We supply propulsion units to builders of small inspection ROVs and survey boats. They want a ducted underwater thruster with its own speed controller, which they can bolt on and connect to a battery and a servo signal.

1. Thrust: 108 N (11 kgf) ahead, held still in water, from 25.2 V and at most 630 W. It must also run from 12 V. It must bear the same force astern. Going ahead, the propeller turns clockwise seen from astern.
2. Duty: ten minutes at full thrust, submerged.
3. Environment: salt and fresh water to 100 m, IP68. Crews rinse the craft after salt water, but do no other daily care.
4. Size: at most 190 mm long, 110 mm wide and 165 mm above the craft's face, without the supply cable. Mass at most 1.7 kg without that cable.
5. Mounting: a flat pad 145 mm long and 75 mm wide. One M6 bolt rises at its middle and one 35 mm behind it. They project 6 to 12 mm, depending on the craft.
6. Connection: at least 1.2 m of cable, with bare power ends and a three-way servo socket at 2.54 mm pitch, in the order ground, 5 V, signal. Stop is 1.5 ms, and a lost pulse must stop the drive. Fuse and isolator are in the craft.
7. Debris: a 20 mm ball must not reach the blades from either end. Craft often run into lines and weed.
8. Service: the propeller must be changeable from behind with hand tools, with the thruster on the craft.
9. Volume and price: 500 a year, at no more than €480 each.
10. Maker: a general precision engineering firm with machining, sheet metal, printing and assembly in house, and the usual suppliers of castings, mouldings, extrusions, coatings, motors and circuit boards.

## Design

**108 N from 630 W**

At 25.2 V, 630 W is 25 A. The width limit caps the jet. A duct bored 89.5 mm has an opening of 0.00629 m². For 108 N the water must leave at √(108 / (1,000 × 0.00629)) = 4.14 m/s, which puts 108 × 4.14 / 2 ≈ 224 W into the jet. A 70 mm bore would need about 286 W. At the same overall efficiency that is some 800 W from the battery, so it loses. With a wall of 4.75 mm, my duct is 99 mm outside.

I choose four blades, 87 mm across, with a pitch of 95 mm. At 4,000 rpm they would advance 6.3 m/s without slip, which leaves a reasonable margin over the jet. I estimate 1.3 N m at that speed, or 545 W at the shaft. This point must be tested in a tank.

A motor of 180 rpm per volt gives 60 / (2π × 180) = 0.053 N m per ampere, so 25 A makes 1.3 N m. It can drive the propeller directly. A smaller, faster motor would need a gearbox and its oil bath. The controller's limit of 45 A gives 2.2 N m after losses, and the drive is sized for that.

**The controller goes under the pod**

The controller needs a board of about 84 x 36 mm. In the pod, ahead of the motor, it would stretch the unit from 167 to about 250 mm, and the limit is 190. I put it in a flat case between the pod and the craft, where there must be a stand anyway.

The stack is a 7 mm base plate, a 37.5 mm case and a 6 mm upper plate. Four tubular standoffs seat in both plates and pass through the case's flange, so they line up all three. Four M4 screws from below clamp them. The duct lies 3.5 mm deep in the upper plate, which brings the axis to 96.5 mm and the top to 146 mm.

The worst pull on the craft's bolts comes astern: 108 N × 96.5 mm over 64.5 mm to the base's rear edge is about 160 N, even if the front bolt takes it all. That is light work for 6 mm of M6 thread.

**Let the water in**

A dry motor needs a rubbing seal against 10 bar. That pressure would also push an 8 mm shaft inward with 50 N, nearly half the thrust. I flood the motor instead. The windings are dipped in epoxy, the magnets are coated and set in resin, and water cools both. It enters at the can's mouth, inside the pylon's ring, and leaves through radial holes in the end ring.

The price aim supports this: two catalogue bearings, 8 x 16 x 5 mm, stainless and grease-filled, do without a shaft seal. They are wearing parts. Three 2 mm holes flood the tube between them, so no depth pressure stands across their lips.

The electronics are cast solid in epoxy. A dry box would need end caps, seals and four cable glands, and its air would hold heat. The six MOSFETs press a thermal pad on an aluminium heat sink, bonded to the case floor. At 45 A two of them conduct at a time and lose 45² × 0.0018 × 2 = 7.3 W, before switching losses.

**Thrust and torque through the shaft**

Ahead, the hub pushes on a step of the shaft. A 2 mm spring pin passes the force to the end ring, which bears through a shim on the rear bearing's inner ring. Astern, the nut pulls the shaft, and a collar and shim bear on the front bearing. The collar is set to 0.1 mm end play, so the bearings are not pinched.

Torque takes the same pin. At 2.2 N m each shear plane carries 2.2 / 0.008 = 275 N, about 140 N/mm² on the hollow pin's section. A 3 mm pin drives the propeller. Set screws in end ring and tail cone take up play.

The pylon's leg is 27 x 20 mm. Thrust at 46 mm above its foot gives 5 N m, or about 3 N/mm² in the leg. Two M4 screws in the middle of the foot, 10 mm from its edge, hold it with about 250 N each, and two dowels place it.

**Keeping lines and stones off the blades**

Each end of the duct gets a flat guard with a ring and three spokes. The gaps are 17.3 mm outside the ring and at most 17.7 mm inside it, so a 20 mm ball stops short of the blades. A finer grid would block more of the jet. A raked fin on the nose lifts a line that crosses the top toward the duct's rim. It ends 43 mm above the axis and the rim is at 49.5 mm, so it must grow by at least 6.5 mm.

**Cut metal, few tools**

At 500 a year a casting tool of, say, €15,000 adds €30 to each unit in the first year, and a set of them would eat the price. So most pieces are cut from stock:

- The plates, pylon, fin and heat sink are milled from 6061 flat bar, the propeller from plate. Its blades don't overlap seen along the axis, so cutters reach them from two sides.
- Nose, motor base, end ring, tail cone, washer and nut are turned from 6061 bar, the duct from tube. Guards are laser-cut from 2 mm sheet.
- The case is sawn from a 6063 extrusion. It has one section along its length and open ends.
- The rotor can must carry flux, so it is steel tube, nickel plated, with paint outside and resin over its bore.
- The shaft is ground 316 bar, used at its bought diameter. The standoffs are 316 tube.

The black aluminium pieces are anodised. Mass rules out stainless for the large pieces: the duct alone would add about 0.3 kg and take the unit past 1.7 kg.

Motor stator, magnets, bearings, pins, collar, plugs and screws are bought.

**Leads and cable**

Three 4 mm silicone leads leave a sealed plug under the nose, loop through open water and enter the case's front. The 9 mm supply cable leaves its rear. Ferrules crimped on the insulation are cast in, so the resin anchors and seals each one. The leads' stripped ends are filled with solder against wicking.

**Assembly and service**

Bearings and stator go on the motor base, then can, end ring and shaft slide in as one and the collar is set. The motor is screwed to the pylon, the tail cone follows, and the pylon goes on the upper plate. Duct with front guard, propeller and rear guard come next. The potted controller is stacked between the plates, and plug and nose go on last.

To change a propeller, the user removes three guard screws, the guard, the nut and the washer. A screw tip stands into the duct's bore at the bottom, so the propeller is turned until a gap between two blades passes it. The hub's stepped bore lets it on one way only.

**Check against the brief**

- Thrust, 630 W and ten-minute duty: to be tested. At 12 V I estimate 27 N. Rotation: met, with a right-handed screw.
- Force astern: to be tested. Bolts and pylon hold by calculation, at under 30 N/mm² besides preload where their metals yield at 200 or more, but the collar's grip on the shaft and the bearings' life need a trial.
- 100 m and IP68: to be tested, above all the capacitor cans in the resin and the lead seals. Salt water: not shown. Case, heat sink (wet in its bolt holes), propeller, washer and nut are bare aluminium against 316 steel, and must be anodised, then tried in it.
- Size: met, at about 172 mm with the lead loops, 99.2 mm and 146 mm, against 190, 110 and 165 mm.
- Mass: 1.5 kg estimated, to be weighed.
- Mounting: met. The base is 128 x 67 mm on the 145 x 75 mm pad, and there is 13 mm of depth for 12 mm of bolt.
- Connection: cable met, at about 1.35 m against 1.2 m. Stop and lost-pulse behaviour, like the 45 A limit, depend on firmware that isn't in the model yet, and are to be tested.
- Ball: met. A finger still fits, so the craft must be isolated before handling, and a label, not in the model yet, must say so. Lines: to be tested with the taller fin.
- Propeller change: met.
- Price: not costed; quotes and machining times must be summed before release. Stock-cut parts, the flooded motor and catalogue bearings serve it.

Some weak spots stay open. The bearings wear in salt water and need the rinse; a trial must set when to change them. The 50 mm tail cone can't pass the guard's 49.5 mm bore, so a bearing change means opening the stack. The duct's screw tips stand 2.75 mm into the bore, at least 2.3 mm clear of the propeller along the axis. The lead loops can snag, and need a clip or cover. A potted controller can't be repaired, only replaced whole.

design.py (build123d, millimetres) builds the pieces and their assembly, and ends with product, the parts list, where each made piece names the folder of its shop programs. Its other words: bodies: what moves as one, the first standing still; joins: how the copies of a body hold; joints: a tree, each at 0 in the pose drawn; cables: drawn only; order: each copy with the way it comes from, and how far; show: about six seconds of the product at work; stands: false if it is held, hung or bolted down; mounted: what a wall, door or bench holds; in_place: wound, tied or threaded where it sits; carries: the load of its use; yearly: how many are made in a year; spec: the ratings, loads, sizes and flows of such a product; drives: what moves each axis. Part 1 of 2:

FILE: design.py
"""Ducted underwater thruster, 12 to 25.2 V: a flooded outer-rotor motor in a pod, a four-blade propeller in a guarded duct, and a potted speed controller."""

import math

from build123d import *


# x runs from nose to propeller and is 0 at the pylon's front face. Round pieces of the pod are built along their own z.
AXIS_Z = 96.5
ROTOR_ANGLE = 52
EDGE = 0.3
LEAD_IN = 0.5
PILOT_PLAY, PIN_PLAY, PIN_PRESS = 0.04, 0.03, 0.02
CLEAR = {2: 2.4, 2.5: 2.7, 3: 3.4, 4: 4.5}
PITCH = {2: 0.4, 2.5: 0.45, 3: 0.5, 4: 0.7, 6: 1}
DRILL_POINT = 118
SINK_D = 9  # ISO 10642 M4

# Stack: case, standoffs and upper plate share one middle, and the base plate's lies 1 mm nearer the propeller
STACK_X = 62.5
STACK_PITCH_X, STACK_PITCH_Y = 67.5, 54
STACK_SCREW_L, STACK_HOLE_D, STACK_SINK_D = 50, 4.3, 9.8  # M4, tightened to 1.5 N m
BASE_L, BASE_W, BASE_T, BASE_R, BASE_EDGE = 128, 67, 7, 4, 0.5
BASE_SHIFT = 1
CABLE_HOLE_D, CABLE_HOLE_X = 13, 54.5
MOUNT_D, MOUNT_PITCH = 6, 35  # two M6 threads for the craft's bolts, which may enter 6 to 12.5 mm
CASE_L, CASE_W, CASE_H, CASE_WALL = 96.5, 43, 37.5, 2.5
FLANGE_W, FLANGE_T, FLANGE_R = 65, 3, 1.5
CASE_INNER_R, CASE_OUTER_R = 1.5, 0.5
FLANGE_STOCK = 0.3  # faced off, so that the case is as high as the standoffs hold the plates apart
ROOM_W, ROOM_H = CASE_W - 2 * CASE_WALL, CASE_H - CASE_WALL - FLANGE_T
STANDOFF_D = 6
STANDOFF_BORE, STANDOFF_EDGE = 4.2, 0.15
SEAT_D, BASE_SEAT, PLATE_SEAT = 6.1, 2.5, 1  # the standoffs sit in both plates and pass through the flange, so they line all three up
STANDOFF_L = BASE_SEAT + CASE_H + PLATE_SEAT
PLATE_L, PLATE_T, PLATE_WAIST = 125, 6, 49
PLATE_APEX, PLATE_CORNER = 66.5, (36, 36.8)
PLATE_TIP_R, PLATE_LOBE_R = 13, 8
PLATE_Z = BASE_T + CASE_H
DECK_Z = PLATE_Z + PLATE_T
SPARE_D, SPARE_X, SPARE_PITCH_X, SPARE_PITCH_Y = CLEAR[4], 43.5, 43, 19
SEAT_GAP = 1.5

# Pylon
POD_D = 53.5
PYLON_L, LEG_W, LEG_H, LEG_R = 20, 27, AXIS_Z - DECK_Z, 3.2
WEB_FROM, WEB_TO = 1.5, 4.5
SHROUD_D = 51  # the can turns inside this bore
FOOT_X, FOOT_SCREW_PITCH, FOOT_THREAD = PYLON_L / 2, 14, 8
DOWEL_D, DOWEL_L, DOWEL_PITCH, DOWEL_DEPTH = 3, 10, 11, 6
SOCKET_HOLE_D, SOCKET_R = 11.4, 17.3

# Nose and fin
NOSE_L, NOSE_BAND = 32.5, 5
NOSE_ARC_ENDS = [(6.6, 1.7), (18, 9.8), (POD_D / 2, NOSE_L - NOSE_BAND)]  # radius, and distance from the tip
NOSE_SPIGOT_D = 48
NOSE_SCREW_PITCH, NOSE_RECESS_D = 28, 8
NOSE_SEAT = 10
NOSE_ROOM_D, NOSE_ROOM_DEPTH, NOSE_BOSS_D, NOSE_ROOM_R = 42, 9, 10, 3.5
NOSE_WELL_W, NOSE_WELL_TOP, NOSE_WELL_DEPTH = 12, 14, 17
LEAD_SLOT_TOP = -12.5
FIN_L, FIN_H, FIN_T, FIN_TOE, FIN_TIP, FIN_EDGE = 21.5, 24, 4, 2, 1.8, 1
FIN_FOOT, FIN_PLAY = 19, 0.06
FIN_SCREW_X, FIN_THREAD = 12, 6

# Motor, 50 mm class, 12 teeth and 14 magnets, 180 rpm a volt
BEARING_BORE, BEARING_D, BEARING_W = 8, 16, 5  # 688-2RS
INNER_RING_D, OUTER_RING_BORE, BEARING_SEAT_D = 10.6, 11, BEARING_D - 0.01
MOTOR_FLANGE_D, MOTOR_FLANGE_T, MOTOR_PILOT_L = 48, 6, 3
MOTOR_PCD, MOTOR_SCREW_L = 30, 8  # four M4, whose tips stay inside the flange
TUBE_D, TUBE_BORE, TUBE_SHOULDER_D = 20, 14, 23
FLOOD_D, FLOOD_X, FLOOD_ANGLES = 2, 8.5, (90, 202.5, 337.5)  # they vent, flood and rinse the tube, so that no depth pressure stands across a bearing
STATOR_X, STATOR_L, STATOR_D, YOKE_D = 18, 30, 41, 25
TEETH, TOOTH_W, TOOTH_TIP, SLOT_MOUTH = 12, 3.2, 1.2, 2
COIL_IN, COIL_OUT, COIL_W_IN, COIL_W_OUT, END_TURN = 12.7, 18.6, 6.2, 9.2, 3
LINK_RING_L, LINK_RING_BORE = 4, 23.4  # the coils' links, the star point and the joints to the socket's pins are cast in this ring
SOCKET_D, SOCKET_BORE, SOCKET_DEPTH, SOCKET_FLAT = 11, 9.2, 8, 3.6
POLE_PCD, POLE_D, POLE_SLEEVE_D = 4.7, 2.5, 3.2
GRIP_D, GRIP_L, PLUG_SQUEEZE = 11.5, 4.5, 0.7
KEY_W, KEY_L, KEY_DEPTH = 3, 12, 1.8  # DIN 6885 A 3 x 3 x 12
CAN_D, CAN_X, SEAM_X = 50, 14.5, 51
CAN_BORE = 46  # the wall carries the magnets' flux from pole to pole
MAGNETS, MAGNET_T, MAGNET_W, MAGNET_PLAY = 14, 2, 8, 0.12
RING_L, RING_CHAMFER = 10, 1.3
RING_PLAY, RING_ROOM_D, RING_FLOOR = 0.12, 42.5, 1.4  # the play takes the can's nickel and the glue
RING_SPIGOT_L, COMB_L = SEAM_X - STATOR_X - STATOR_L, 6  # the magnets stand on the spigot between the teeth of a comb, which space them and take their torque
RING_PILOT_D, RING_PILOT_L = 34, 4
RING_VENT_D, RING_VENT_PCD = 4, 34  # water enters between shroud and can, and is flung out by these holes and the four radial ones
SET_X, SET_HOLE_D = 3.5, 2.6
SET_THREAD_R = 11
RING_PIN_D, RING_PIN_L = 2, 20  # ISO 8752
SHAFT_D, SHAFT_X, SHAFT_PLAY = 8, -8, 0.02  # ground bar 8 f7, which slides through the bearings
FLAT_DEPTH, FLAT_L = 0.4, 5
SHIM_D, SHIM_T, END_PLAY = 10, 1, 0.1  # the collar is set against a feeler gauge, so that the bearings aren't pinched
COLLAR_D, COLLAR_L = 16, 8  # DIN 705 A8
SHAFT_R = (SHAFT_D - SHAFT_PLAY) / 2
FLAT_R = SHAFT_D / 2 - FLAT_DEPTH
PILOT_X = WEB_TO - MOTOR_PILOT_L
TUBE_END_X = SEAM_X + RING_FLOOR - SHIM_T
COLLAR_X = PILOT_X - END_PLAY - SHIM_T - COLLAR_L / 2
KEY_X = STATOR_X + STATOR_L / 2

# Tail cone, propeller and nut
CONE_X, CONE_L, CONE_MID_D = SEAM_X + RING_L, 33, 38
CONE_PCD, CONE_RECESS_D = 26, 7
CONE_SEAT, CONE_THREAD = 7, 6
CONE_SET_X, CONE_SET_ANGLE = 22.5, 45
HUB_GAP, HUB_LIP, HUB_LIP_BORE = 0.2, 3, 6.1  # the lip seats on the shaft's step, and keeps the hub from going on back to front
HUB_X, HUB_D, HUB_L = CONE_X + CONE_L + HUB_GAP, 17.5, 19
PROP_D, PROP_PITCH, BLADES, BLADE_ANGLE, BLADE_MID = 87, 95, 4, 45, 9.6
ROOT_BLEND = 1.5
# Blade stations: distance from the axis, half width, thickness along the axis in the middle and at the edges
BLADE_STATIONS = [(6, 3.4, 5.6, 1.2), (12, 7.4, 4, 0.9), (18, 10.6, 3, 0.7), (24, 12.9, 2.4, 0.6), (31, 14.8, 1.9, 0.6), (39, 16, 1.5, 0.6), (48, 16.2, 1.3, 0.6)]
PIN_D, PIN_L, PIN_X = 3, 12, HUB_X + 6.5  # ISO 8752; a hub whose slot misses the pin hides the whole thread
PIN_SLOT_W, PIN_SLOT_L, PIN_SLOT_DEPTH = 3.3, 15, 8.5
WASHER_X, WASHER_D, WASHER_T, WASHER_EDGE = HUB_X + HUB_L, 17, 1.6, 0.6
NUT_X, NUT_D, NUT_L, NUT_TIP_D, NUT_TIP_R = WASHER_X + WASHER_T, 14.6, 19.5, 5.8, 1.2
NUT_HOLE_D, NUT_HOLE_X, NUT_ANGLE = 3, 15, 113
NUT_THREAD, STUD_D, STUD_L, STUD_RELIEF_D, STUD_RELIEF_L = 8.5, 6, 7, 4.6, 2  # M6
STEP_Z, SHAFT_L = WASHER_X - HUB_LIP - SHAFT_X, NUT_X + STUD_L - SHAFT_X
SHAFT_HOLES = [(RING_PIN_D, SEAM_X + SET_X - SHAFT_X), (PIN_D, PIN_X - SHAFT_X)]

# Duct and guards
DUCT_X, DUCT_L, DUCT_D, DUCT_BORE, DUCT_LIP_R = 81.5, 43.5, 99, 89.5, 4
DUCT_SCREW_X = (8, 36)
DUCT_SINK_D = 5  # clears the run-out under the screws' heads
NOTCH_W, NOTCH_FRONT, NOTCH_REAR = 5.2, 3.5, 7
GUARD_PCD, GUARD_ANGLE, SPOKES = 94.5, 60, 3
GUARD_THREAD = 7
GUARD_D, GUARD_BORE, GUARD_T, SPOKE_W, SPOKE_R, EYE_D = 55, 49.5, 2, 3.2, 2.5, 4.9

# Controller, from the middle of the case's underside
BOARD_L, BOARD_W, BOARD_T, BOARD_R = 84, 36, 1.6, 1
BOARD_SKIN = 0.07  # the outer copper on each face
FET_L, FET_W, FET_T = 6, 5, 1  # 5 x 6 SON
FET_ROWS, FET_PITCH = (-19, -10), 11.5
PAD_L, PAD_W, PAD_T, PAD_SQUEEZE = 16, 32, 1.5, 0.3  # drawn free; the MOSFETs press it in by a fifth
SINK_FROM, SINK_TO, SINK_W, SINK_T, SINK_R = -31, 42, 34.5, 5, 2  # the heat sink
SINK_NOTCH_X, SINK_NOTCH_W, SINK_INNER_R = -23.5, 22, 3.5  # room for the phase leads
TAILS_X, TAILS_L, TAILS_W, TAILS_DEPTH = 16, 11.5, 18, 2  # room for the main cable's solder joints
POST_D, POST_H, POST_THREAD = 5, PAD_T - PAD_SQUEEZE + FET_T, 4.2
POSTS = [(x, s * 14.5) for x in (-28, 12.5) for s in (-1, 1)]
BOSS_HOLE_D, BOSS_PLAY, BOSS_L = 10, 0.1, 2  # two bosses place the heat sink in the case's floor
RUNOUT_D, RUNOUT_CAP = 6.6, 1.5  # blind holes in them take the ends of the craft's bolts
BOARD_Z = CASE_WALL + SINK_T + POST_H
PHASE_PADS = [(-28, k * 9) for k in (-1, 0, 1)]
POWER_PADS = [(13, -5.5), (13, 5.5)]  # minus and plus
SIGNAL_PADS = [(19.5, k * 4.2) for k in (-1, 0, 1)]  # ground, 5 V and pulse
POWER_HOLE_D, SIGNAL_HOLE_D = 3, 0.85
SHUNTS = [(-27, -4.5), (-27, 4.5)]  # under the board
DRIVER_X = 4.5
# Length, width and height of the parts' packages
PACKAGES = {"0603": (1.7, 0.9, 0.9), "0805": (2.1, 1.3, 1.2), "1206": (3.3, 1.7, 1.4), "2512": (6.4, 3.3, 1.3), "SOD-323": (2.6, 1.5, 1.2), "SMC": (8.4, 6.3, 2.7), "SOT-23-6": (3.1, 3, 1.2),
            "MSOP-8": (5, 3.1, 1.2), "SOIC-8": (6.2, 5, 1.9), "TQFP-32": (9.3, 9.3, 1.2), "choke": (4.1, 4.1, 3.6), "resonator": (3.1, 1.7, 1.1), "can": (11.1, 10.6, 12.6)}
# Each phase's driver and what belongs to it: kind, first number, package, place from the driver, and angle
PHASE_PARTS = [("U", 2, "SOIC-8", 0, 0, 180), ("R", 1, "0603", -5.7, 2.5, 0), ("R", 4, "0603", -5.7, 4.1, 0), ("C", 3, "0603", -6.6, -0.14, 90),
               ("D", 1, "SOD-323", -2, -4, 0), ("C", 6, "0603", 2.2, -4, 0), ("R", 7, "0603", -1.8, 4, 0), ("R", 10, "0603", 1.6, 4, 0)]
# All parts on top of the board: package, place and angle
BOARD_PARTS = {
    **{f"{kind}{first + k}": (package, DRIVER_X + x, (k - 1) * FET_PITCH + y, angle) for kind, first, package, x, y, angle in PHASE_PARTS for k in range(3)},
    "C1": ("can", 23, -11.7, 0), "C2": ("can", 23, 11.7, 0), "D4": ("SMC", 24.9, 0, -90), "C9": ("1206", -8, -5.25, 0), "C10": ("1206", -8, 6.25, 0), "R19": ("0603", -1.7, -5, 0),
    "U5": ("SOT-23-6", -36.3, 9.1, 0), "C11": ("1206", -32.8, 9.3, -90), "C12": ("0805", -34.2, 15.4, 0), "C20": ("0603", -37.4, 11.7, 0), "D5": ("SOD-323", -34, 12.8, 0),
    "L2": ("choke", -38.4, 14.9, 90), "R22": ("0603", -39.4, 9.1, -90), "R23": ("0603", -38.6, 6.4, 0),
    "U6": ("SOT-23-6", -36.3, -9.9, 0), "C13": ("0603", -37.8, -12.6, 180), "C14": ("0805", -38.6, -15, 180), "C18": ("0805", -39.6, -9.9, 90), "C19": ("0603", -33.2, -9.5, -90), "L1": ("choke", -33.7, -14.3, -90),
    "U7": ("MSOP-8", -37.3, 0, 0), "C21": ("0603", -38.6, 2.8, 0), "C22": ("0603", -32.9, 0.65, -90), "R26": ("0603", -38.6, -2.8, 0),
    "R27": ("0603", -38.6, -4.5, 0), "R28": ("0603", -38.6, -6.2, 0),
    **{name: ("0603", x, side * y, angle) for names, x, y, angle in ((("R24", "R34"), -26.2, 5.3, 180), (("R25", "R35"), -27.8, 3.7, 0)) for name, side in zip(names, (1, -1))},
    "U1": ("TQFP-32", 35.2, 0, -90), "Y1": ("resonator", 33, 7, 180), "C15": ("0603", 37.3, 6.3, 0),
    **{f"D{6 + k}": ("SOD-323", 33.8, 10 + 2.2 * k, 0) for k in range(3)}, **{f"R{29 + k}": ("0603", 37.6, 10 + 2.2 * k, 0) for k in range(3)},
    **{name: ("0603", 32.4 + 1.8 * (k % 5), -7.2 - 3.8 * (k // 5), -90) for k, name in enumerate(("C16", "C17", "R17", "R18", "R20", "R13", "R14", "R15", "R16", "R21"))},
}
CABLE_D, LEAD_D, CORE_D, WIRE_D = 9, 4, 3.5, 1.3
CABLE_Z, CABLE_BEND, LEAD_Z, LEAD_BEND = 27, 28, 12.8, 12
JACKET_X, CABLE_BEND_X, STRAND_D = 88, 103, 2
# A ferrule is crimped on each phase lead and on the main cable. It seals on the insulation, and the resin bonds to it and anchors it.
LEAD_FERRULE_X, CABLE_FERRULE_X, FERRULE_WALL = 19.5, 91, 0.4
FERRULE_L, CRIMP_W, CRIMP_DEPTH = 8, 1.5, 0.3
PLUG_L, PLUG_W, PLUG_T, PLUG_PITCH = 13, 8, 2.6, 2.54
PLUG_AT, PLUG_ANGLE = (143.5, -104.5), 12

LOW = (Align.CENTER, Align.CENTER, Align.MIN)
HIGH = (Align.CENTER, Align.CENTER, Align.MAX)
FLIP = Rot(180, 0, 0)


def polar(r, angle):
    return r * math.cos(math.radians(angle)), r * math.sin(math.radians(angle))


def ring_of(diameter, count, start=0):
    return [polar(diameter / 2, start + k * 360 / count) for k in range(count)]


def radial(angle, r, z):
    """A place at radius r on a round piece, with its z pointing outward."""
    return Rot(0, 0, angle) * Pos(r, 0, z) * Rot(0, 90, 0)


def drilled_depth(d, thread):
    """How deep the full diameter of a blind thread's core hole goes."""
    return thread + 2.5 * PITCH[d]


def blind_hole(d, depth):
    """A drilled hole from z = 0 downward, with the drill's point."""
    with BuildPart() as hole:
        with BuildSketch(Plane.XZ):
            Polygon((0, 0), (0, -depth - d / 2 / math.tan(math.radians(DRILL_POINT / 2))), (d / 2, -depth), (d / 2, 0), align=None)
        revolve(axis=Axis.Z)
    return hole.part


def blind_thread(d, thread):
    """A tapped hole from z = 0 downward, with the core hole that runs on under it."""
    return blind_hole(d - PITCH[d], drilled_depth(d, thread)) + Cylinder(d / 2, thread, align=HIGH, mode=Mode.PRIVATE)


def rims(part, radius, *heights):
    """The circular edges of that radius at those heights."""
    return [e for e in part.edges().filter_by(GeomType.CIRCLE) if abs(e.radius - radius) < 1e-3 and any(abs(e.arc_center.Z - z) < 1e-3 for z in heights)]


STACK_HOLES = [(sx * STACK_PITCH_X / 2, sy * STACK_PITCH_Y / 2) for sx in (-1, 1) for sy in (-1, 1)]
BASE_STACK_HOLES = [(x - BASE_SHIFT, y) for x, y in STACK_HOLES]
BOSSES = [(0, 0), (MOUNT_PITCH, 0)]
MOUNT_HOLES = [(x - BASE_SHIFT, y) for x, y in BOSSES]
SPARE_HOLES = [(SPARE_X - STACK_X + a * SPARE_PITCH_X / 2, b * SPARE_PITCH_Y / 2) for a, b in ((-1, 0), (0, -1), (0, 1), (1, 0))]
FOOT_HOLES = [(FOOT_X - STACK_X, s * FOOT_SCREW_PITCH / 2) for s in (-1, 1)]
DOWEL_HOLES = [(FOOT_X - STACK_X + s * DOWEL_PITCH / 2, 0) for s in (-1, 1)]
DUCT_HOLES = [(DUCT_X + x - STACK_X, 0) for x in DUCT_SCREW_X]
NOSE_HOLES = ring_of(NOSE_SCREW_PITCH, 2)
MOTOR_HOLES = ring_of(MOTOR_PCD, 4, 45)
CONE_HOLES = ring_of(CONE_PCD, 4)
GUARD_HOLES = ring_of(GUARD_PCD, SPOKES, GUARD_ANGLE)
GUARD_ANGLES = [GUARD_ANGLE + k * 360 / SPOKES for k in range(SPOKES)]
RING_PIN_ANGLES, SET_ANGLES = (0, 180), (90, 270)
VENT_HOLES = ring_of(RING_VENT_PCD, 4)
POLES = ring_of(POLE_PCD, 3, 30)
CONE_SET_ANGLES = (CONE_SET_ANGLE, CONE_SET_ANGLE + 180)
FET_PLACES = [(x, k * FET_PITCH) for k in (-1, 0, 1) for x in FET_ROWS]


def base_outline():
    with BuildSketch() as outline:
        RectangleRounded(BASE_L, BASE_W, BASE_R)
    return outline.sketch


def make_base_plate():
    with BuildPart() as base:
        extrude(base_outline(), BASE_T)
        chamfer(base.edges().filter_by(Plane.XY), BASE_EDGE)
        with Locations((CABLE_HOLE_X, 0)):
            Hole(CABLE_HOLE_D / 2)
        with Locations(*MOUNT_HOLES):
            Hole(MOUNT_D / 2)
        with Locations(*[Pos(x, y) * Rot(180, 0, 0) for x, y in BASE_STACK_HOLES]):
            CounterSinkHole(STACK_HOLE_D / 2, STACK_SINK_D / 2, counter_sink_angle=90)
        with Locations(*[(x, y, BASE_T) for x, y in BASE_STACK_HOLES]):
            CounterSinkHole(SEAT_D / 2, SEAT_D / 2 + EDGE, BASE_SEAT, 90)
    return base.part


def case_section():
    """The extruded section: a tube with a flange on top, which has stock for facing."""
    with BuildSketch() as section:
        Rectangle(CASE_W, CASE_H, align=(Align.CENTER, Align.MIN))
        with Locations((0, CASE_H + FLANGE_STOCK)):
            Rectangle(FLANGE_W, FLANGE_T + FLANGE_STOCK, align=(Align.CENTER, Align.MAX))
        fillet(section.vertices(), CASE_OUTER_R)
        with Locations((0, CASE_WALL + ROOM_H / 2)):
            RectangleRounded(ROOM_W, ROOM_H, CASE_INNER_R, mode=Mode.SUBTRACT)
    return section.sketch


def make_controller_case():
    with BuildPart() as case:
        extrude(Plane.YZ * case_section(), CASE_L / 2, both=True)
        with BuildSketch():
            RectangleRounded(CASE_L, FLANGE_W, FLANGE_R)
        extrude(amount=CASE_H, mode=Mode.INTERSECT)
        with Locations(*[Pos(x, y, CASE_H - FLANGE_T) * FLIP for x, y in STACK_HOLES]):
            CounterSinkHole(SEAT_D / 2, SEAT_D / 2 + EDGE, FLANGE_T, 90)
        with Locations(*[(x, y, CASE_WALL) for x, y in BOSSES]):
            Hole(BOSS_HOLE_D / 2, CASE_WALL)
    return case.part


def make_standoff():
    with BuildPart() as standoff:
        Cylinder(STANDOFF_D / 2, STANDOFF_L, align=LOW)
        chamfer(standoff.edges().filter_by(GeomType.CIRCLE), STANDOFF_EDGE)
        Hole(STANDOFF_BORE / 2)
    return standoff.part


def plate_outline():
    """Two pointed ends, four lobes round the stack screws, and a waist."""
    x, y = PLATE_CORNER
    with BuildSketch() as outline:
        with BuildLine():
            for s in (1, -1):
                Polyline((s * x, y), (s * PLATE_APEX, 0), (s * x, -y))
                ThreePointArc((-x, s * y), (0, s * PLATE_WAIST / 2), (x, s * y))
        make_face()
        fillet([v for v in outline.vertices() if abs(abs(v.Y) - y) < 1e-3], PLATE_LOBE_R)
        fillet([v for v in outline.vertices() if abs(v.Y) < 1e-3], PLATE_TIP_R)
    return outline.sketch


def make_upper_plate():
    with BuildPart(Plane.YZ.offset(DUCT_X - SEAT_GAP - STACK_X)) as seat:
        with Locations((0, AXIS_Z - PLATE_Z)):
            Cylinder(DUCT_D / 2, PLATE_L / 2, align=LOW, rotation=(0, 0, 90))
        fillet(seat.edges().filter_by(GeomType.CIRCLE).sort_by(Axis.X)[0], SEAT_GAP)
    with BuildPart() as plate:
        extrude(plate_outline(), PLATE_T, dir=(0, 0, 1))
        add(seat.part, mode=Mode.SUBTRACT)
        with Locations(*SPARE_HOLES):
            Hole(SPARE_D / 2)
        with Locations(*STACK_HOLES):
            Hole(4 / 2)
        with Locations(*[Pos(x, y) * FLIP for x, y in STACK_HOLES]):
            CounterSinkHole(SEAT_D / 2, SEAT_D / 2 + EDGE, PLATE_SEAT, 90)
        with Locations(*DOWEL_HOLES):
            Hole((DOWEL_D + PIN_PLAY) / 2)
        with Locations(*[Pos(x, y) * Rot(180, 0, 0) for x, y in FOOT_HOLES + DUCT_HOLES]):
            CounterSinkHole(CLEAR[4] / 2, SINK_D / 2, counter_sink_angle=90)
    return plate.part


def pylon_outline():
    with BuildSketch() as outline:
        Circle(POD_D / 2)
        Rectangle(LEG_W, LEG_H, align=(Align.CENTER, Align.MAX))
        fillet([v for v in outline.vertices() if abs(abs(v.X) - LEG_W / 2) < 1e-3 and v.Y > -POD_D / 2], LEG_R)
    return outline.sketch


def on_foot(x, y):
    """A place on the pylon's foot, given on the upper plate."""
    return Pos(y, -LEG_H, x + STACK_X) * Rot(90, 0, 0)


def make_pylon():
    thread, dowel_hole = blind_thread(4, FOOT_THREAD), blind_hole(DOWEL_D - PIN_PRESS, DOWEL_DEPTH + 1)
    with BuildPart() as pylon:
        extrude(pylon_outline(), PYLON_L)
        Cylinder(NOSE_SPIGOT_D / 2, WEB_FROM, align=LOW, mode=Mode.SUBTRACT)
        with Locations((0, 0, WEB_TO)):
            Cylinder(SHROUD_D / 2, PYLON_L, align=LOW, mode=Mode.SUBTRACT)
        Hole(TUBE_D / 2)
        chamfer(rims(pylon, TUBE_D / 2, WEB_TO), LEAD_IN)
        chamfer(rims(pylon, NOSE_SPIGOT_D / 2, 0) + rims(pylon, SHROUD_D / 2, PYLON_L), EDGE)
        with Locations(*NOSE_HOLES, *MOTOR_HOLES):
            Hole(CLEAR[4] / 2)
        with Locations((0, -SOCKET_R)):
            Hole(SOCKET_HOLE_D / 2)
        with Locations(*[on_foot(*p) for p in FOOT_HOLES]):
            add(thread, mode=Mode.SUBTRACT)
        with Locations(*[on_foot(*p) for p in DOWEL_HOLES]):
            add(dowel_hole, mode=Mode.SUBTRACT)
    return pylon.part


def nose_profile():
    """Radius and height, from the tip to the spigot: a round tip, an ogive and a plain band."""
    spigot, start, heading = (NOSE_SPIGOT_D - PILOT_PLAY) / 2, (0, -NOSE_L), (1, 0)
    with BuildLine() as profile:
        for r, behind in NOSE_ARC_ENDS:
            arc = TangentArc(start, (r, behind - NOSE_L), tangent=heading)
            start, heading = arc @ 1, arc % 1
        Polyline((POD_D / 2, -NOSE_BAND), (POD_D / 2, -EDGE), (POD_D / 2 - EDGE, 0), (spigot, 0), (spigot, WEB_FROM - EDGE), (spigot - EDGE, WEB_FROM), (0, WEB_FROM))
    return profile.line


def nose_room():
    """Room for the collar and the heads of the motor screws, between the two screw bosses."""
    with BuildSketch() as room:
        Circle(NOSE_ROOM_D / 2)
        with Locations(*[(x + math.copysign(NOSE_BOSS_D / 2, x), y) for x, y in NOSE_HOLES]):
            SlotCenterToCenter(NOSE_BOSS_D, NOSE_BOSS_D, mode=Mode.SUBTRACT)
        fillet([v for v in room.vertices() if abs(math.hypot(v.X, v.Y) - NOSE_ROOM_D / 2) < 1e-3], NOSE_ROOM_R)
    return room.sketch


def nose_channel(top):
    """A channel of the well's width that is open toward the nose's underside."""
    with BuildSketch() as channel:
        with Locations((0, top)):
            RectangleRounded(NOSE_WELL_W, POD_D, NOSE_ROOM_R, align=(Align.CENTER, Align.MAX))
    return channel.sketch


def turned(profile):
    """The half section between a profile and the axis, standing in the XZ plane."""
    line = Wire(profile.edges())
    with BuildSketch(Plane.XZ) as section:
        with BuildLine():
            add(line)
            Line(line @ 1, line @ 0)
        make_face()
    return section.sketch


def make_nose():
    with BuildPart() as nose:
        revolve(turned(nose_profile()), Axis.Z)
        extrude(Pos(0, 0, WEB_FROM) * nose_room(), WEB_FROM + NOSE_ROOM_DEPTH, dir=(0, 0, -1), mode=Mode.SUBTRACT)
        extrude(Pos(0, 0, WEB_FROM) * nose_channel(NOSE_WELL_TOP), WEB_FROM + NOSE_WELL_DEPTH, dir=(0, 0, -1), mode=Mode.SUBTRACT)
        extrude(nose_channel(LEAD_SLOT_TOP), NOSE_L, dir=(0, 0, -1), mode=Mode.SUBTRACT)
        with Locations(*[Pos(x, y, -NOSE_L) * Rot(180, 0, 0) for x, y in NOSE_HOLES]):
            CounterBoreHole(CLEAR[4] / 2, NOSE_RECESS_D / 2, NOSE_L - NOSE_SEAT)
        with Locations((0, FIN_FOOT, 0)):
            Box(FIN_T + FIN_PLAY, FIN_H, 2 * NOSE_L, align=(Align.CENTER, Align.MIN, Align.CENTER), mode=Mode.SUBTRACT)
        with Locations(radial(90, NOSE_WELL_TOP, -FIN_SCREW_X)):
            Cylinder(CLEAR[2] / 2, FIN_H, align=LOW, mode=Mode.SUBTRACT)
    return nose.part


FIN_CORNERS = [(0, 0), (0, FIN_H), (-FIN_TIP, FIN_H), (-FIN_L, FIN_TOE), (-FIN_L, 0)]


def fin_outline():
    with BuildSketch() as outline:
        Polygon(*FIN_CORNERS, align=None)
    return outline.sketch


def make_fin():
    thread = blind_thread(2, FIN_THREAD)
    with BuildPart() as fin:
        extrude(fin_outline(), FIN_T / 2, both=True)
        fillet(fin.edges().sort_by(SortBy.LENGTH)[-2:], FIN_EDGE)
        with Locations(Pos(-FIN_SCREW_X, 0, 0) * Rot(90, 0, 0)):
            add(thread, mode=Mode.SUBTRACT)
    return fin.part


def make_motor_base():
    """Flange and bearing tube."""
    length, shoulder = TUBE_END_X - WEB_TO, STATOR_X - WEB_TO
    with BuildPart() as base:
        Cylinder((TUBE_D - PILOT_PLAY) / 2, MOTOR_PILOT_L, align=HIGH)
        Cylinder(MOTOR_FLANGE_D / 2, MOTOR_FLANGE_T, align=LOW)
        Cylinder(TUBE_SHOULDER_D / 2, shoulder, align=LOW)
        Cylinder((TUBE_D - PILOT_PLAY) / 2, length, align=LOW)
        with Locations((0, 0, length), Pos(0, 0, -MOTOR_PILOT_L) * Rot(180, 0, 0)):
            CounterBoreHole(TUBE_BORE / 2, BEARING_SEAT_D / 2, BEARING_W)
        chamfer(rims(base, BEARING_SEAT_D / 2, -MOTOR_PILOT_L, length) + rims(base, MOTOR_FLANGE_D / 2, 0, MOTOR_FLANGE_T), EDGE)
        chamfer(rims(base, (TUBE_D - PILOT_PLAY) / 2, -MOTOR_PILOT_L, length), LEAD_IN)
        with Locations(*MOTOR_HOLES, *NOSE_HOLES):
            Hole(4 / 2)
        with Locations((0, -SOCKET_R)):
            Hole(SOCKET_HOLE_D / 2)
        with Locations(*[radial(a, 0, FLOOD_X - WEB_TO) for a in FLOOD_ANGLES]):
            Cylinder(FLOOD_D / 2, MOTOR_FLANGE_D, align=LOW, mode=Mode.SUBTRACT)
        with BuildSketch(Plane.YZ.offset(TUBE_D / 2 - KEY_DEPTH)):
            with Locations((0, KEY_X - WEB_TO)):
                SlotOverall(KEY_L, KEY_W, rotation=90)
        extrude(amount=KEY_W, mode=Mode.SUBTRACT)
    return base.part


def make_key():
    with BuildPart() as key:
        with BuildSketch():
            SlotOverall(KEY_L, KEY_W)
        extrude(amount=KEY_W)
    return key.part


def make_stator_core():
    with BuildPart() as core:
        with BuildSketch():
            Circle(STATOR_D / 2)
            Circle(STATOR_D / 2 - TOOTH_TIP, mode=Mode.SUBTRACT)
            with PolarLocations(STATOR_D / 2, TEETH, 180 / TEETH):
                Rectangle(4 * TOOTH_TIP, SLOT_MOUTH, mode=Mode.SUBTRACT)
            with PolarLocations(0, TEETH):
                Rectangle((STATOR_D - TOOTH_TIP) / 2, TOOTH_W, align=(Align.MIN, Align.CENTER))
            Circle(YOKE_D / 2)
            Circle(TUBE_D / 2, mode=Mode.SUBTRACT)
            Rectangle(TUBE_D / 2 - KEY_DEPTH + KEY_W + 0.2, KEY_W + 0.03, align=(Align.MIN, Align.CENTER), mode=Mode.SUBTRACT)
        extrude(amount=STATOR_L)
    return core.part


def make_stator_coil():
    """One coil, round the tooth that points along x."""
    with BuildPart() as coil:
        for r, width in ((COIL_IN, COIL_W_IN), (COIL_OUT, COIL_W_OUT)):
            with BuildSketch(Plane.YZ.offset(r)):
                with Locations((0, STATOR_L / 2)):
                    RectangleRounded(width, STATOR_L + 2 * END_TURN, END_TURN)
        loft()
        Box(STATOR_D, TOOTH_W, STATOR_L, align=LOW, mode=Mode.SUBTRACT)
    return coil.part


def keyed_round(grow=0):
    """The section of the socket's mouth: a flat lets the plug in one way only."""
    with BuildSketch() as section:
        Circle(SOCKET_BORE / 2 + grow)
        with Locations((0, SOCKET_FLAT + grow)):
            Rectangle(SOCKET_D, SOCKET_D, align=(Align.CENTER, Align.MIN), mode=Mode.SUBTRACT)
    return section.sketch


LINK_RING_Z = STATOR_X - END_TURN - LINK_RING_L - WEB_FROM
POLE_L = LINK_RING_Z + LINK_RING_L / 2


def make_stator_socket():
    """The cast ring on the coils' front ends, and the socket that reaches through flange and web."""
    with BuildPart() as socket:
        with Locations((0, 0, LINK_RING_Z)):
            Cylinder(STATOR_D / 2, LINK_RING_L, align=LOW)
        Hole(LINK_RING_BORE / 2)
        with Locations((0, -SOCKET_R)):
            Cylinder(SOCKET_D / 2, POLE_L + 1, align=LOW)
            chamfer(rims(socket, SOCKET_D / 2, 0), EDGE)
            with Locations(*POLES):
                Cylinder(POLE_D / 2, POLE_L, align=LOW, mode=Mode.SUBTRACT)
        extrude(Pos(0, -SOCKET_R) * keyed_round(), SOCKET_DEPTH, dir=(0, 0, 1), mode=Mode.SUBTRACT)
    return socket.part


def make_motor_plug():
    """The rubber body that is moulded on the phase leads and seals in the socket."""
    with BuildPart() as plug:
        extrude(keyed_round(PLUG_SQUEEZE / 2), SOCKET_DEPTH, dir=(0, 0, 1))
        chamfer(plug.edges().group_by(Axis.Z)[-1], LEAD_IN)
        Cylinder(GRIP_D / 2, GRIP_L, align=HIGH)
        with Locations(*POLES):
            Cylinder(LEAD_D / 2, GRIP_L, align=HIGH, mode=Mode.SUBTRACT)
            Cylinder(POLE_SLEEVE_D / 2, SOCKET_DEPTH - 1, align=LOW, mode=Mode.SUBTRACT)
            Hole(POLE_D / 2)
    return plug.part


def make_rotor_can():
    with BuildPart() as can:
        Cylinder(CAN_D / 2, SEAM_X - CAN_X, align=LOW)
        Hole(CAN_BORE / 2)
        chamfer(can.edges().filter_by(GeomType.CIRCLE), EDGE)
    return can.part


def make_magnet():
    with BuildPart() as magnet:
        with BuildSketch():
            Circle((CAN_BORE - MAGNET_PLAY) / 2)
            Circle(CAN_BORE / 2 - MAGNET_T, mode=Mode.SUBTRACT)
            Rectangle(CAN_D, MAGNET_W, align=(Align.MIN, Align.CENTER), mode=Mode.INTERSECT)
        extrude(amount=STATOR_L)
    return magnet.part


def make_rotor_resin():
    """Cast round a plug, it fills the channels between the magnets and covers their ends and the can's bore."""
    with BuildPart() as resin:
        with Locations((0, 0, EDGE)):
            Cylinder(CAN_BORE / 2, STATOR_X + STATOR_L - COMB_L - CAN_X - EDGE, align=LOW)
        Hole(CAN_BORE / 2 - MAGNET_T)
        with BuildSketch(Plane.XY.offset(STATOR_X - CAN_X)):
            with PolarLocations(CAN_BORE / 2, MAGNETS):
                Rectangle(3 * MAGNET_T, MAGNET_W)
        extrude(amount=STATOR_L, mode=Mode.SUBTRACT)
    return resin.part


def make_end_ring():
    """z = 0 is the seam with the can."""
    thread, vent, top = blind_thread(3, CONE_THREAD), blind_hole(RING_VENT_D, SET_X - RING_FLOOR), RING_L + RING_PILOT_L
    spigot, pilot, comb = (CAN_BORE - RING_PLAY) / 2, (RING_PILOT_D - PILOT_PLAY) / 2, RING_SPIGOT_L + COMB_L
    with BuildPart() as ring:
        Cylinder(CAN_D / 2, RING_L, align=LOW)
        chamfer(rims(ring, CAN_D / 2, RING_L), RING_CHAMFER)
        Cylinder(spigot, comb, align=HIGH)
        Cylinder(pilot, top, align=LOW)
        with Locations((0, 0, RING_FLOOR)):
            Cylinder(RING_ROOM_D / 2, RING_FLOOR + comb, align=HIGH, mode=Mode.SUBTRACT)
        Hole(SHAFT_D / 2)
        chamfer(rims(ring, spigot, -comb) + rims(ring, pilot, top), LEAD_IN)
        chamfer(rims(ring, SHAFT_D / 2, RING_FLOOR), EDGE)
        with BuildSketch(Plane.XY.offset(-RING_SPIGOT_L)):
            with PolarLocations(CAN_BORE / 2, MAGNETS):
                Rectangle(3 * MAGNET_T, MAGNET_W + MAGNET_PLAY)
        extrude(amount=-COMB_L, mode=Mode.SUBTRACT)
        with Locations(*[Pos(x, y, RING_FLOOR) * FLIP for x, y in VENT_HOLES]):
            add(vent, mode=Mode.SUBTRACT)
        with Locations(*[(x, y, top) for x, y in CONE_HOLES]):
            add(thread, mode=Mode.SUBTRACT)
        for angles, d in ((SET_ANGLES, 2.5), (RING_PIN_ANGLES, RING_PIN_D)):
            with Locations(*[radial(a, CAN_D / 2, SET_X) for a in angles]):
                CounterBoreHole(d / 2, SET_HOLE_D / 2, CAN_D / 2 - SET_THREAD_R, CAN_D / 2 - SHAFT_D / 4)
    return ring.part


def make_shaft():
    """z = 0 is the front end. The whole piece is"""
    with BuildPart() as shaft:
        Cylinder(SHAFT_R, STEP_Z, align=LOW)
        Cylinder(STUD_RELIEF_D / 2, SHAFT_L, align=LOW)
        with Locations((0, 0, SHAFT_L)):
            Cylinder(STUD_D / 2, SHAFT_L - STEP_Z - STUD_RELIEF_L, align=HIGH)
        chamfer(rims(shaft, SHAFT_R, 0) + rims(shaft, STUD_D / 2, SHAFT_L), LEAD_IN)
        chamfer(rims(shaft, SHAFT_R, STEP_Z), EDGE)
        with Locations(radial(0, FLAT_R, COLLAR_X - SHAFT_X)):
            Box(FLAT_L, SHAFT_D, 1, align=LOW, mode=Mode.SUBTRACT)
        for d, z in SHAFT_HOLES:
            with Locations(radial(0, 0, z)):
                Hole(d / 2)
    return shaft.part


def cone_radius(z):
    """The tail cone's radius at z, on the arc through its three diameters."""
    arc = Edge.make_three_point_arc((CAN_D / 2, 0), (CONE_MID_D / 2, CONE_L / 2), (HUB_D / 2, CONE_L))
    return arc.arc_center.X + math.sqrt(arc.radius**2 - (z - arc.arc_center.Y) ** 2)


def cone_profile():
    with BuildLine() as profile:
        Polyline((0, 0), (CAN_D / 2 - EDGE, 0), (cone_radius(EDGE), EDGE))
        ThreePointArc((cone_radius(EDGE), EDGE), (CONE_MID_D / 2, CONE_L / 2), (HUB_D / 2, CONE_L))
        Line((HUB_D / 2, CONE_L), (0, CONE_L))
    return profile.line


def make_tail_cone():
    with BuildPart() as cone:
        revolve(turned(cone_profile()), Axis.Z)
        Cylinder(RING_PILOT_D / 2, RING_PILOT_L, align=LOW, mode=Mode.SUBTRACT)
        Hole(SHAFT_D / 2)
        chamfer(rims(cone, RING_PILOT_D / 2, 0) + rims(cone, SHAFT_D / 2, RING_PILOT_L), LEAD_IN)
        with Locations(*[(x, y, CONE_L) for x, y in CONE_HOLES]):
            CounterBoreHole(CLEAR[3] / 2, CONE_RECESS_D / 2, CONE_L - CONE_SEAT)
        with Locations(*[radial(a, CAN_D / 2, CONE_SET_X) for a in CONE_SET_ANGLES]):
            CounterBoreHole(3 / 2, CLEAR[3] / 2, CAN_D / 2 - SET_THREAD_R, CAN_D / 2 - SHAFT_D / 4)
    return cone.part


def blade():
    """One blade along x, longer than it ends up: lens sections on a right-handed screw surface."""
    with BuildPart() as body:
        for x, half, middle, edge in BLADE_STATIONS:
            with BuildSketch(Plane.YZ.offset(x)):
                with BuildLine():
                    across = [k / 4 for k in range(-4, 5)]
                    rise = [BLADE_MID + PROP_PITCH * math.atan(u * half / x) / math.tau for u in across]
                    back, face = ([(u * half, z + side * (middle - (middle - edge) * u * u) / 2) for u, z in zip(across, rise)] for side in (-1, 1))
                    Spline(*back)
                    Line(back[-1], face[-1])
                    Spline(*face[::-1])
                    Line(face[0], back[0])
                make_face()
        loft()
    return body.part

def make_propeller():
    one, hub = blade(), HUB_D / 2
    with BuildPart() as propeller:
        with PolarLocations(0, BLADES, BLADE_ANGLE):
            add(one)
        Cylinder(hub, 3 * HUB_L)
        fillet([e for e in propeller.edges().filter_by(GeomType.BSPLINE) if abs(math.hypot((e @ 0.5).X, (e @ 0.5).Y) - hub) < 0.01], ROOT_BLEND)
        Cylinder(PROP_D / 2, HUB_L, align=LOW, mode=Mode.INTERSECT)
        with BuildSketch(Plane.XZ):
            Polygon((hub + EDGE / 2, HUB_L - 1.5 * EDGE), (hub + 3 * EDGE, HUB_L + EDGE), (hub - 2 * EDGE, HUB_L + EDGE), align=None)
        revolve(axis=Axis.Z, mode=Mode.SUBTRACT)
        with Locations(FLIP):
            CounterBoreHole(HUB_LIP_BORE / 2, SHAFT_D / 2, HUB_L - HUB_LIP)
        chamfer(rims(propeller, SHAFT_D / 2, 0), EDGE)
        with BuildSketch():
            SlotOverall(PIN_SLOT_L, PIN_SLOT_W)
        extrude(amount=PIN_SLOT_DEPTH, mode=Mode.SUBTRACT)
    return propeller.part


def make_propeller_washer():
    with BuildPart() as washer:
        Cylinder(WASHER_D / 2, WASHER_T, align=LOW)
        chamfer(rims(washer, WASHER_D / 2, WASHER_T), WASHER_EDGE)
        Hole(HUB_LIP_BORE / 2)
    return washer.part


def nut_profile():
    with BuildLine() as profile:
        Polyline((0, 0), (NUT_D / 2 - EDGE, 0), (NUT_D / 2, EDGE))
        TangentArc((NUT_D / 2, EDGE), (NUT_TIP_D / 2, NUT_L), tangent=(0, 1))
        Line((NUT_TIP_D / 2, NUT_L), (0, NUT_L))
    section = Face(Wire([*profile.edges(), Edge.make_line((0, NUT_L), (0, 0))]))
    section = section.fillet_2d(NUT_TIP_R, [v for v in section.vertices() if v.X > 0 and abs(v.Y - NUT_L) < 1e-3])
    return Wire([e for e in section.edges() if e.center().X > 1e-3])


def make_propeller_nut():
    thread = blind_thread(STUD_D, NUT_THREAD)
    with BuildPart() as nut:
        revolve(turned(nut_profile()), Axis.Z)
        with Locations(Rot(180, 0, 0)):
            add(thread, mode=Mode.SUBTRACT)
        with Locations(radial(0, 0, NUT_HOLE_X)):
            Hole(NUT_HOLE_D / 2)
    return nut.part


def make_duct():
    thread = blind_thread(2.5, GUARD_THREAD)
    floors = [Pos(0, 0, NOTCH_FRONT) * Rot(180, 0, 0), Pos(0, 0, DUCT_L - NOTCH_REAR)]
    with BuildPart() as duct:
        Cylinder(DUCT_D / 2, DUCT_L, align=LOW)
        Hole(DUCT_BORE / 2)
        fillet(rims(duct, DUCT_BORE / 2, 0, DUCT_L), DUCT_LIP_R)
        chamfer(rims(duct, DUCT_D / 2, 0, DUCT_L), EDGE)
        with Locations(*[Rot(0, 0, a) * Pos(GUARD_PCD / 2, 0) * floor for a in GUARD_ANGLES for floor in floors]):
            Box(DUCT_D - DUCT_BORE, NOTCH_W, NOTCH_REAR, align=LOW, mode=Mode.SUBTRACT)
            add(thread, mode=Mode.SUBTRACT)
        with Locations(*[radial(-90, DUCT_D / 2, z) for z in DUCT_SCREW_X]):
            CounterSinkHole(4 / 2, DUCT_SINK_D / 2, DUCT_D - DUCT_BORE, 90)
    return duct.part


def guard_outline():
    with BuildSketch() as outline:
        Circle(GUARD_D / 2)
        with PolarLocations(0, SPOKES, GUARD_ANGLE):
            Rectangle(GUARD_PCD / 2, SPOKE_W, align=(Align.MIN, Align.CENTER))
        fillet([v for v in outline.vertices() if abs(math.hypot(v.X, v.Y) - GUARD_D / 2) < 1e-3], SPOKE_R)
        with Locations(*GUARD_HOLES):
            Circle(EYE_D / 2)
            Circle(CLEAR[2.5] / 2, mode=Mode.SUBTRACT)
        Circle(GUARD_BORE / 2, mode=Mode.SUBTRACT)
    return outline.sketch


def make_guard():
    with BuildPart() as guard:
        extrude(guard_outline(), GUARD_T, dir=(0, 0, 1))
    return guard.part


def sink_outline():
    with BuildSketch() as outline:
        with Locations((SINK_FROM, 0)):
            RectangleRounded(SINK_TO - SINK_FROM, SINK_W, SINK_R, align=(Align.MIN, Align.CENTER))
        with Locations((SINK_NOTCH_X, 0)):
            RectangleRounded(SINK_W, SINK_NOTCH_W, SINK_INNER_R, align=(Align.MAX, Align.CENTER), mode=Mode.SUBTRACT)
    return outline.sketch


def tails_outline():
    with BuildSketch() as outline:
        with Locations((TAILS_X, 0)):
            RectangleRounded(TAILS_L, TAILS_W, SINK_INNER_R)
    return outline.sketch


def make_heat_sink():
    """Carries the board on four posts, and is bonded on the case's floor, which is z = 0. The whole piece is"""
    thread, boss = blind_thread(2.5, POST_THREAD), (BOSS_HOLE_D - BOSS_PLAY) / 2
    with BuildPart() as sink:
        extrude(sink_outline(), SINK_T, dir=(0, 0, 1))
        extrude(Pos(0, 0, SINK_T) * tails_outline(), TAILS_DEPTH, dir=(0, 0, -1), mode=Mode.SUBTRACT)
        with Locations(*[(x, y, SINK_T + POST_H) for x, y in POSTS]):
            Cylinder(POST_D / 2, POST_H, align=HIGH)
            add(thread, mode=Mode.SUBTRACT)
        with Locations(*BOSSES):
            Cylinder(boss, BOSS_L, align=HIGH)
            with Locations((0, 0, SINK_T - RUNOUT_CAP)):
                Cylinder(RUNOUT_D / 2, SINK_T + BOSS_L, align=HIGH, mode=Mode.SUBTRACT)
        chamfer(rims(sink, boss, -BOSS_L), LEAD_IN)
    return sink.part


def board_outline():
    with BuildSketch() as outline:
        RectangleRounded(BOARD_L, BOARD_W, BOARD_R)
    return outline.sketch


def make_controller_board():
    with BuildPart() as board:
        with BuildSketch():
            add(board_outline())
            with Locations(*POWER_PADS, *PHASE_PADS):
                Circle(POWER_HOLE_D / 2, mode=Mode.SUBTRACT)
            with Locations(*SIGNAL_PADS):
                Circle(SIGNAL_HOLE_D / 2, mode=Mode.SUBTRACT)
            with Locations(*POSTS):
                Circle(CLEAR[2.5] / 2, mode=Mode.SUBTRACT)
        extrude(amount=BOARD_T)
    return board.part


def make_block(length, width, height):
    with BuildPart() as block:
        Box(length, width, height, align=LOW)
    return block.part


def make_ring(outside, bore, width):
    with BuildPart() as ring:
        Cylinder(outside / 2, width, align=LOW)
        Hole(bore / 2)
    return ring.part


def make_ferrule(d):
    """A sleeve that is crimped twice on a cable of that diameter, along z from 0."""
    crimps = [(0, 0, k * FERRULE_L / 4) for k in (1, 3)]
    with BuildPart() as ferrule:
        Cylinder(d / 2 + FERRULE_WALL, FERRULE_L, align=LOW)
        with Locations(*crimps):
            Cylinder(d, CRIMP_W, mode=Mode.SUBTRACT)
        Hole(d / 2)
        with Locations(*crimps):
            Cylinder(d / 2 + FERRULE_WALL - CRIMP_DEPTH, CRIMP_W + 2 * FERRULE_WALL)
        Hole(d / 2 - CRIMP_DEPTH)
    return ferrule.part


def make_collar():
    with BuildPart() as collar:
        Cylinder(COLLAR_D / 2, COLLAR_L)
        Hole(SHAFT_D / 2)
        chamfer(collar.edges().filter_by(GeomType.CIRCLE), EDGE)
        with Locations(radial(0, COLLAR_D / 2, 0)):
            Hole(4 / 2, COLLAR_D / 2)
    return collar.part


def make_dowel(d, length):
    """ISO 2338"""
    with BuildPart() as dowel:
        Cylinder(d / 2, length, align=LOW)
        chamfer(dowel.edges().filter_by(GeomType.CIRCLE), EDGE)
    return dowel.part


def make_spring_pin(d, length):
    """ISO 8752, as it sits in its hole"""
    with BuildPart() as pin:
        Cylinder(d / 2, length)
        chamfer(pin.edges().filter_by(GeomType.CIRCLE), d / 10)
        Hole(0.3 * d)
        Box(d, d / 10, length, align=(Align.MIN, Align.CENTER, Align.CENTER), mode=Mode.SUBTRACT)
    return pin.part


def make_cap_screw(d, length):
    """ISO 4762"""
    head, key = {2: (3.8, 1.5), 2.5: (4.5, 2), 3: (5.5, 2.5), 4: (7, 3)}[d]
    with BuildPart() as screw:
        Cylinder(head / 2, d, align=LOW)
        chamfer(rims(screw, head / 2, d), d / 10)
        Cylinder(d / 2, length, align=HIGH)
        chamfer(rims(screw, d / 2, -length), d / 8)
        with BuildSketch(Plane.XY.offset(d)):
            RegularPolygon(key / 2, 6, major_radius=False)
        extrude(amount=-0.55 * d, mode=Mode.SUBTRACT)
    return screw.part


def make_sunk_screw(length):
    """ISO 10642 M4"""
    d, head, key = 4, 8.96, 2.5
    with BuildPart() as screw:
        Cone(d / 2, head / 2, (head - d) / 2, align=HIGH)
        Cylinder(d / 2, length, align=HIGH)
        chamfer(rims(screw, d / 2, -length), 0.4)
        with BuildSketch():
            RegularPolygon(key / 2, 6, major_radius=False)
        extrude(amount=-1.8, mode=Mode.SUBTRACT)
    return screw.part


def make_set_screw(d, length):
    """ISO 4026"""
    with BuildPart() as screw:
        Cylinder(d / 2, length, align=HIGH)
        chamfer(rims(screw, d / 2, -length), d / 8)
        with BuildSketch():
            RegularPolygon(d / 4, 6, major_radius=False)
        extrude(amount=-0.39 * length, mode=Mode.SUBTRACT)
    return screw.part


CONTACT_W, CONTACT_X, CONTACT_L = 1.6, 1, 10
CONTACT_HEIGHTS = [PLUG_W / 2 + k * PLUG_PITCH for k in (1, 0, -1)]


def make_plug_housing():
    """A three-way servo socket, standing on its edge: mouths at x = 0, latch windows toward -y."""
    with BuildPart() as plug:
        Box(PLUG_L, PLUG_T, PLUG_W, align=(Align.MIN, Align.CENTER, Align.MIN))
        with Locations(*[(0, 0, z) for z in CONTACT_HEIGHTS]):
            Box(2 * CONTACT_X, 1.1, 1.1, mode=Mode.SUBTRACT)
            with Locations((CONTACT_X, 0, 0)):
                Box(PLUG_L, CONTACT_W, CONTACT_W, align=(Align.MIN, Align.CENTER, Align.CENTER), mode=Mode.SUBTRACT)
            with Locations((5.5, -PLUG_T / 2, 0)):
                Box(3, PLUG_T / 2, CONTACT_W, mode=Mode.SUBTRACT)
    return plug.part


def make_plug_contact():
    with BuildPart() as contact:
        Box(CONTACT_L, CONTACT_W, CONTACT_W, align=(Align.MIN, Align.CENTER, Align.CENTER))
        Box(CONTACT_L, 0.7, 0.7, mode=Mode.SUBTRACT)
    return contact.part


# Cable ways. Inside the case each is made of lines and arcs or is a Bezier curve, which the resin closes round.
BOARD_TOP = BASE_T + BOARD_Z + BOARD_T


def on_board(x, y, z=BOARD_TOP):
    return Vector(STACK_X + x, y, z)


def strand_in_case(pad):
    """A phase lead's bare end, filled with solder so that no water wicks along it: from its hole down and forward."""
    start, bend = on_board(*pad), BOARD_TOP - LEAD_Z
    return Wire([Edge.make_tangent_arc(start, (0, 0, -1), start - Vector(bend, 0, bend))])


def lead_in_case(strand):
    """A phase lead, from its stripped end out through the front face."""
    bend = Vector(LEAD_FERRULE_X - 1, (strand @ 1).Y, LEAD_Z)
    drop, ahead = polar(LEAD_BEND, 60)
    return Wire([Edge.make_line(strand @ 1, bend), Edge.make_tangent_arc(bend, (-1, 0, 0), bend + Vector(-ahead, 0, LEAD_BEND - drop))])


def jacket_in_case():
    """The main cable, from its stripped end out through the rear face."""
    bend = Vector(CABLE_BEND_X, 0, CABLE_Z)
    side, ahead = polar(CABLE_BEND, 25)
    return Wire([Edge.make_line((JACKET_X, 0, CABLE_Z), bend), Edge.make_tangent_arc(bend, (1, 0, 0), bend + Vector(ahead, side - CABLE_BEND, 0))])


def core_in_case(pad, y, z):
    """A core, from its place in the jacket's end down into its hole in the board."""
    start, end = Vector(JACKET_X, y, CABLE_Z + z), on_board(*pad)
    reach = (end - start).length / 2.5
    return Wire([Edge.make_bezier(start, start - Vector(reach, 0, 0), end + Vector(0, 0, reach), end)])


CORE_PLACES = [(-1.9, 0.8), (1.9, 0.8)]
WIRE_PLACES = [(-1.5, -2.6), (0, -2.6), (1.5, -2.6)]
CASE_STRANDS = [strand_in_case(pad) for pad in PHASE_PADS[::-1]]
CASE_LEADS = [lead_in_case(strand) for strand in CASE_STRANDS]
CASE_CORES = [core_in_case(pad, *place) for pad, place in zip(POWER_PADS, CORE_PLACES)]
CASE_WIRES = [core_in_case(pad, *place) for pad, place in zip(SIGNAL_PADS, WIRE_PLACES)]
LEAD_FERRULES = [Pos(LEAD_FERRULE_X, y, LEAD_Z) * Rot(0, 90, 0) for _, y in PHASE_PADS]
CABLE_FERRULE = Pos(CABLE_FERRULE_X, 0, CABLE_Z) * Rot(0, 90, 0)


def make_potting():
    """The resin that is poured under vacuum and fills the case. Each part of the board is cut out as a block"""
    ways = [(jacket_in_case(), CABLE_D), *[(way, d) for group, d in ((CASE_STRANDS, STRAND_D), (CASE_LEADS, LEAD_D), (CASE_CORES, CORE_D), (CASE_WIRES, WIRE_D)) for way in group]]
    cables = [Solid.sweep(Face(Wire.make_circle(d / 2, Plane(way @ 0, z_dir=way % 0))), way) for way, d in ways]
    ferrules = [CABLE_FERRULE * make_ferrule(CABLE_D), *[place * make_ferrule(LEAD_D) for place in LEAD_FERRULES]]
    bodies = {name: make_block(*size) for name, size in PACKAGES.items()}
    parts = [Pos(x, y, BOARD_Z + BOARD_T) * Rot(0, 0, angle) * bodies[package] for package, x, y, angle in BOARD_PARTS.values()]
    sink = Pos(0, 0, CASE_WALL) * make_heat_sink()
    with BuildPart() as resin:
        with BuildSketch(Plane.YZ):
            with Locations((0, CASE_WALL + ROOM_H / 2)):
                RectangleRounded(ROOM_W, ROOM_H, CASE_INNER_R)
        extrude(amount=CASE_L / 2, both=True)
        add([sink, *parts], mode=Mode.SUBTRACT)
        extrude(Pos(0, 0, BOARD_Z - BOARD_SKIN) * board_outline(), BOARD_T + 2 * BOARD_SKIN, dir=(0, 0, 1), mode=Mode.SUBTRACT)
        with Locations(*[(x, y, BOARD_Z) for x, y in FET_PLACES]):
            Box(FET_L, FET_W, FET_T, align=HIGH, mode=Mode.SUBTRACT)
        with Locations(*[(x, y, BOARD_Z) for x, y in SHUNTS]):
            Box(*PACKAGES["2512"], align=HIGH, mode=Mode.SUBTRACT)
        with Locations((sum(FET_ROWS) / 2, 0, CASE_WALL + SINK_T)):
            Box(PAD_L, PAD_W, PAD_T, align=LOW, mode=Mode.SUBTRACT)
        with Locations(*[(x, y, CASE_WALL) for x, y in POSTS]):
            Cylinder(4.5 / 2, SINK_T + POST_H + BOARD_T + 2.5, align=LOW, mode=Mode.SUBTRACT)
        with Locations(*BOSSES):
            Cylinder(BOSS_HOLE_D / 2, CASE_WALL + SINK_T, align=LOW, mode=Mode.SUBTRACT)
        for body in ferrules + cables:
            add(Pos(-STACK_X, 0, -BASE_T) * body, mode=Mode.SUBTRACT)
    return resin.part


def pod(x):
    """The pod's axis at x: z points astern and y up."""
    return Location(Plane((x, 0, AXIS_Z), x_dir=(0, 1, 0), z_dir=(1, 0, 0)))


def rotor(x):
    return pod(x) * Rot(0, 0, ROTOR_ANGLE)


PLUG_PLACE = Pos(*PLUG_AT) * Rot(0, 0, PLUG_ANGLE)

if __name__ == "__main__":
    standoff, guard, magnet, coil, contact = make_standoff(), make_guard(), make_magnet(), make_stator_coil(), make_plug_contact()
    inner_ring, outer_ring = make_ring(INNER_RING_D, BEARING_BORE, BEARING_W), make_ring(BEARING_D, OUTER_RING_BORE, BEARING_W)
    mosfet, dowel = make_block(FET_L, FET_W, FET_T), make_dowel(DOWEL_D, DOWEL_L)
    stack_screw, foot_screw, duct_screw = make_sunk_screw(STACK_SCREW_L), make_sunk_screw(12), make_sunk_screw(10)
    nose_screw, motor_screw, cone_screw, guard_screw = make_cap_screw(4, 20), make_cap_screw(4, MOTOR_SCREW_L), make_cap_screw(3, 8), make_cap_screw(2.5, 8)
    ring_set_screw, cone_set_screw = make_set_screw(2.5, 6), make_set_screw(3, 6)
    board_screw, lead_ferrule, shim = make_cap_screw(2.5, 5), make_ferrule(LEAD_D), make_ring(SHIM_D, SHAFT_D + 0.1, SHIM_T)
    pole, sleeve = make_dowel(POLE_D, POLE_L - 1), make_ring(POLE_SLEEVE_D, POLE_D, SOCKET_DEPTH - 1)
    socket_mouth = pod(WEB_FROM) * Pos(0, -SOCKET_R)
    guard_faces = [pod(DUCT_X + NOTCH_FRONT - GUARD_T), pod(DUCT_X + DUCT_L - NOTCH_REAR)]
    assembly = Compound(children=[
        Location((STACK_X + BASE_SHIFT, 0, 0)) * make_base_plate(),  # Base plate-1
        Location((STACK_X, 0, BASE_T)) * make_controller_case(),  # Controller case-1
        *[Location((STACK_X + x, y, BASE_T - BASE_SEAT)) * standoff for x, y in STACK_HOLES],  # Standoff
        Location((STACK_X, 0, PLATE_Z)) * make_upper_plate(),  # Upper plate-1
        *[Location((STACK_X + x, y, (STACK_SINK_D - SINK_D) / 2)) * FLIP * stack_screw for x, y in STACK_HOLES],  # Stack screw
        Location(on_board(0, 0, BASE_T + CASE_WALL)) * make_heat_sink(),  # Heat sink-1
        Location(on_board(sum(FET_ROWS) / 2, 0, BASE_T + CASE_WALL + SINK_T)) * make_block(PAD_L, PAD_W, PAD_T),  # Thermal pad-1
        *[Location(on_board(x, y, BASE_T + BOARD_Z - FET_T)) * mosfet for x, y in FET_PLACES],  # MOSFET
        Location(on_board(0, 0, BASE_T + BOARD_Z)) * make_controller_board(),  # Controller board-1
        *[Location(on_board(x, y)) * board_screw for x, y in POSTS],  # Board screw
        *[place * lead_ferrule for place in LEAD_FERRULES],  # Lead ferrule
        CABLE_FERRULE * make_ferrule(CABLE_D),  # Cable ferrule-1
        Location((STACK_X, 0, BASE_T)) * make_potting(),  # Potting-1
        pod(0) * make_pylon(),  # Pylon-1
        *[Location((STACK_X + x, y, DECK_Z + DOWEL_DEPTH - DOWEL_L)) * dowel for x, y in DOWEL_HOLES],  # Pylon dowel
        *[Location((STACK_X + x, y, PLATE_Z)) * FLIP * foot_screw for x, y in FOOT_HOLES],  # Pylon screw
        pod(0) * make_nose(),  # Nose-1
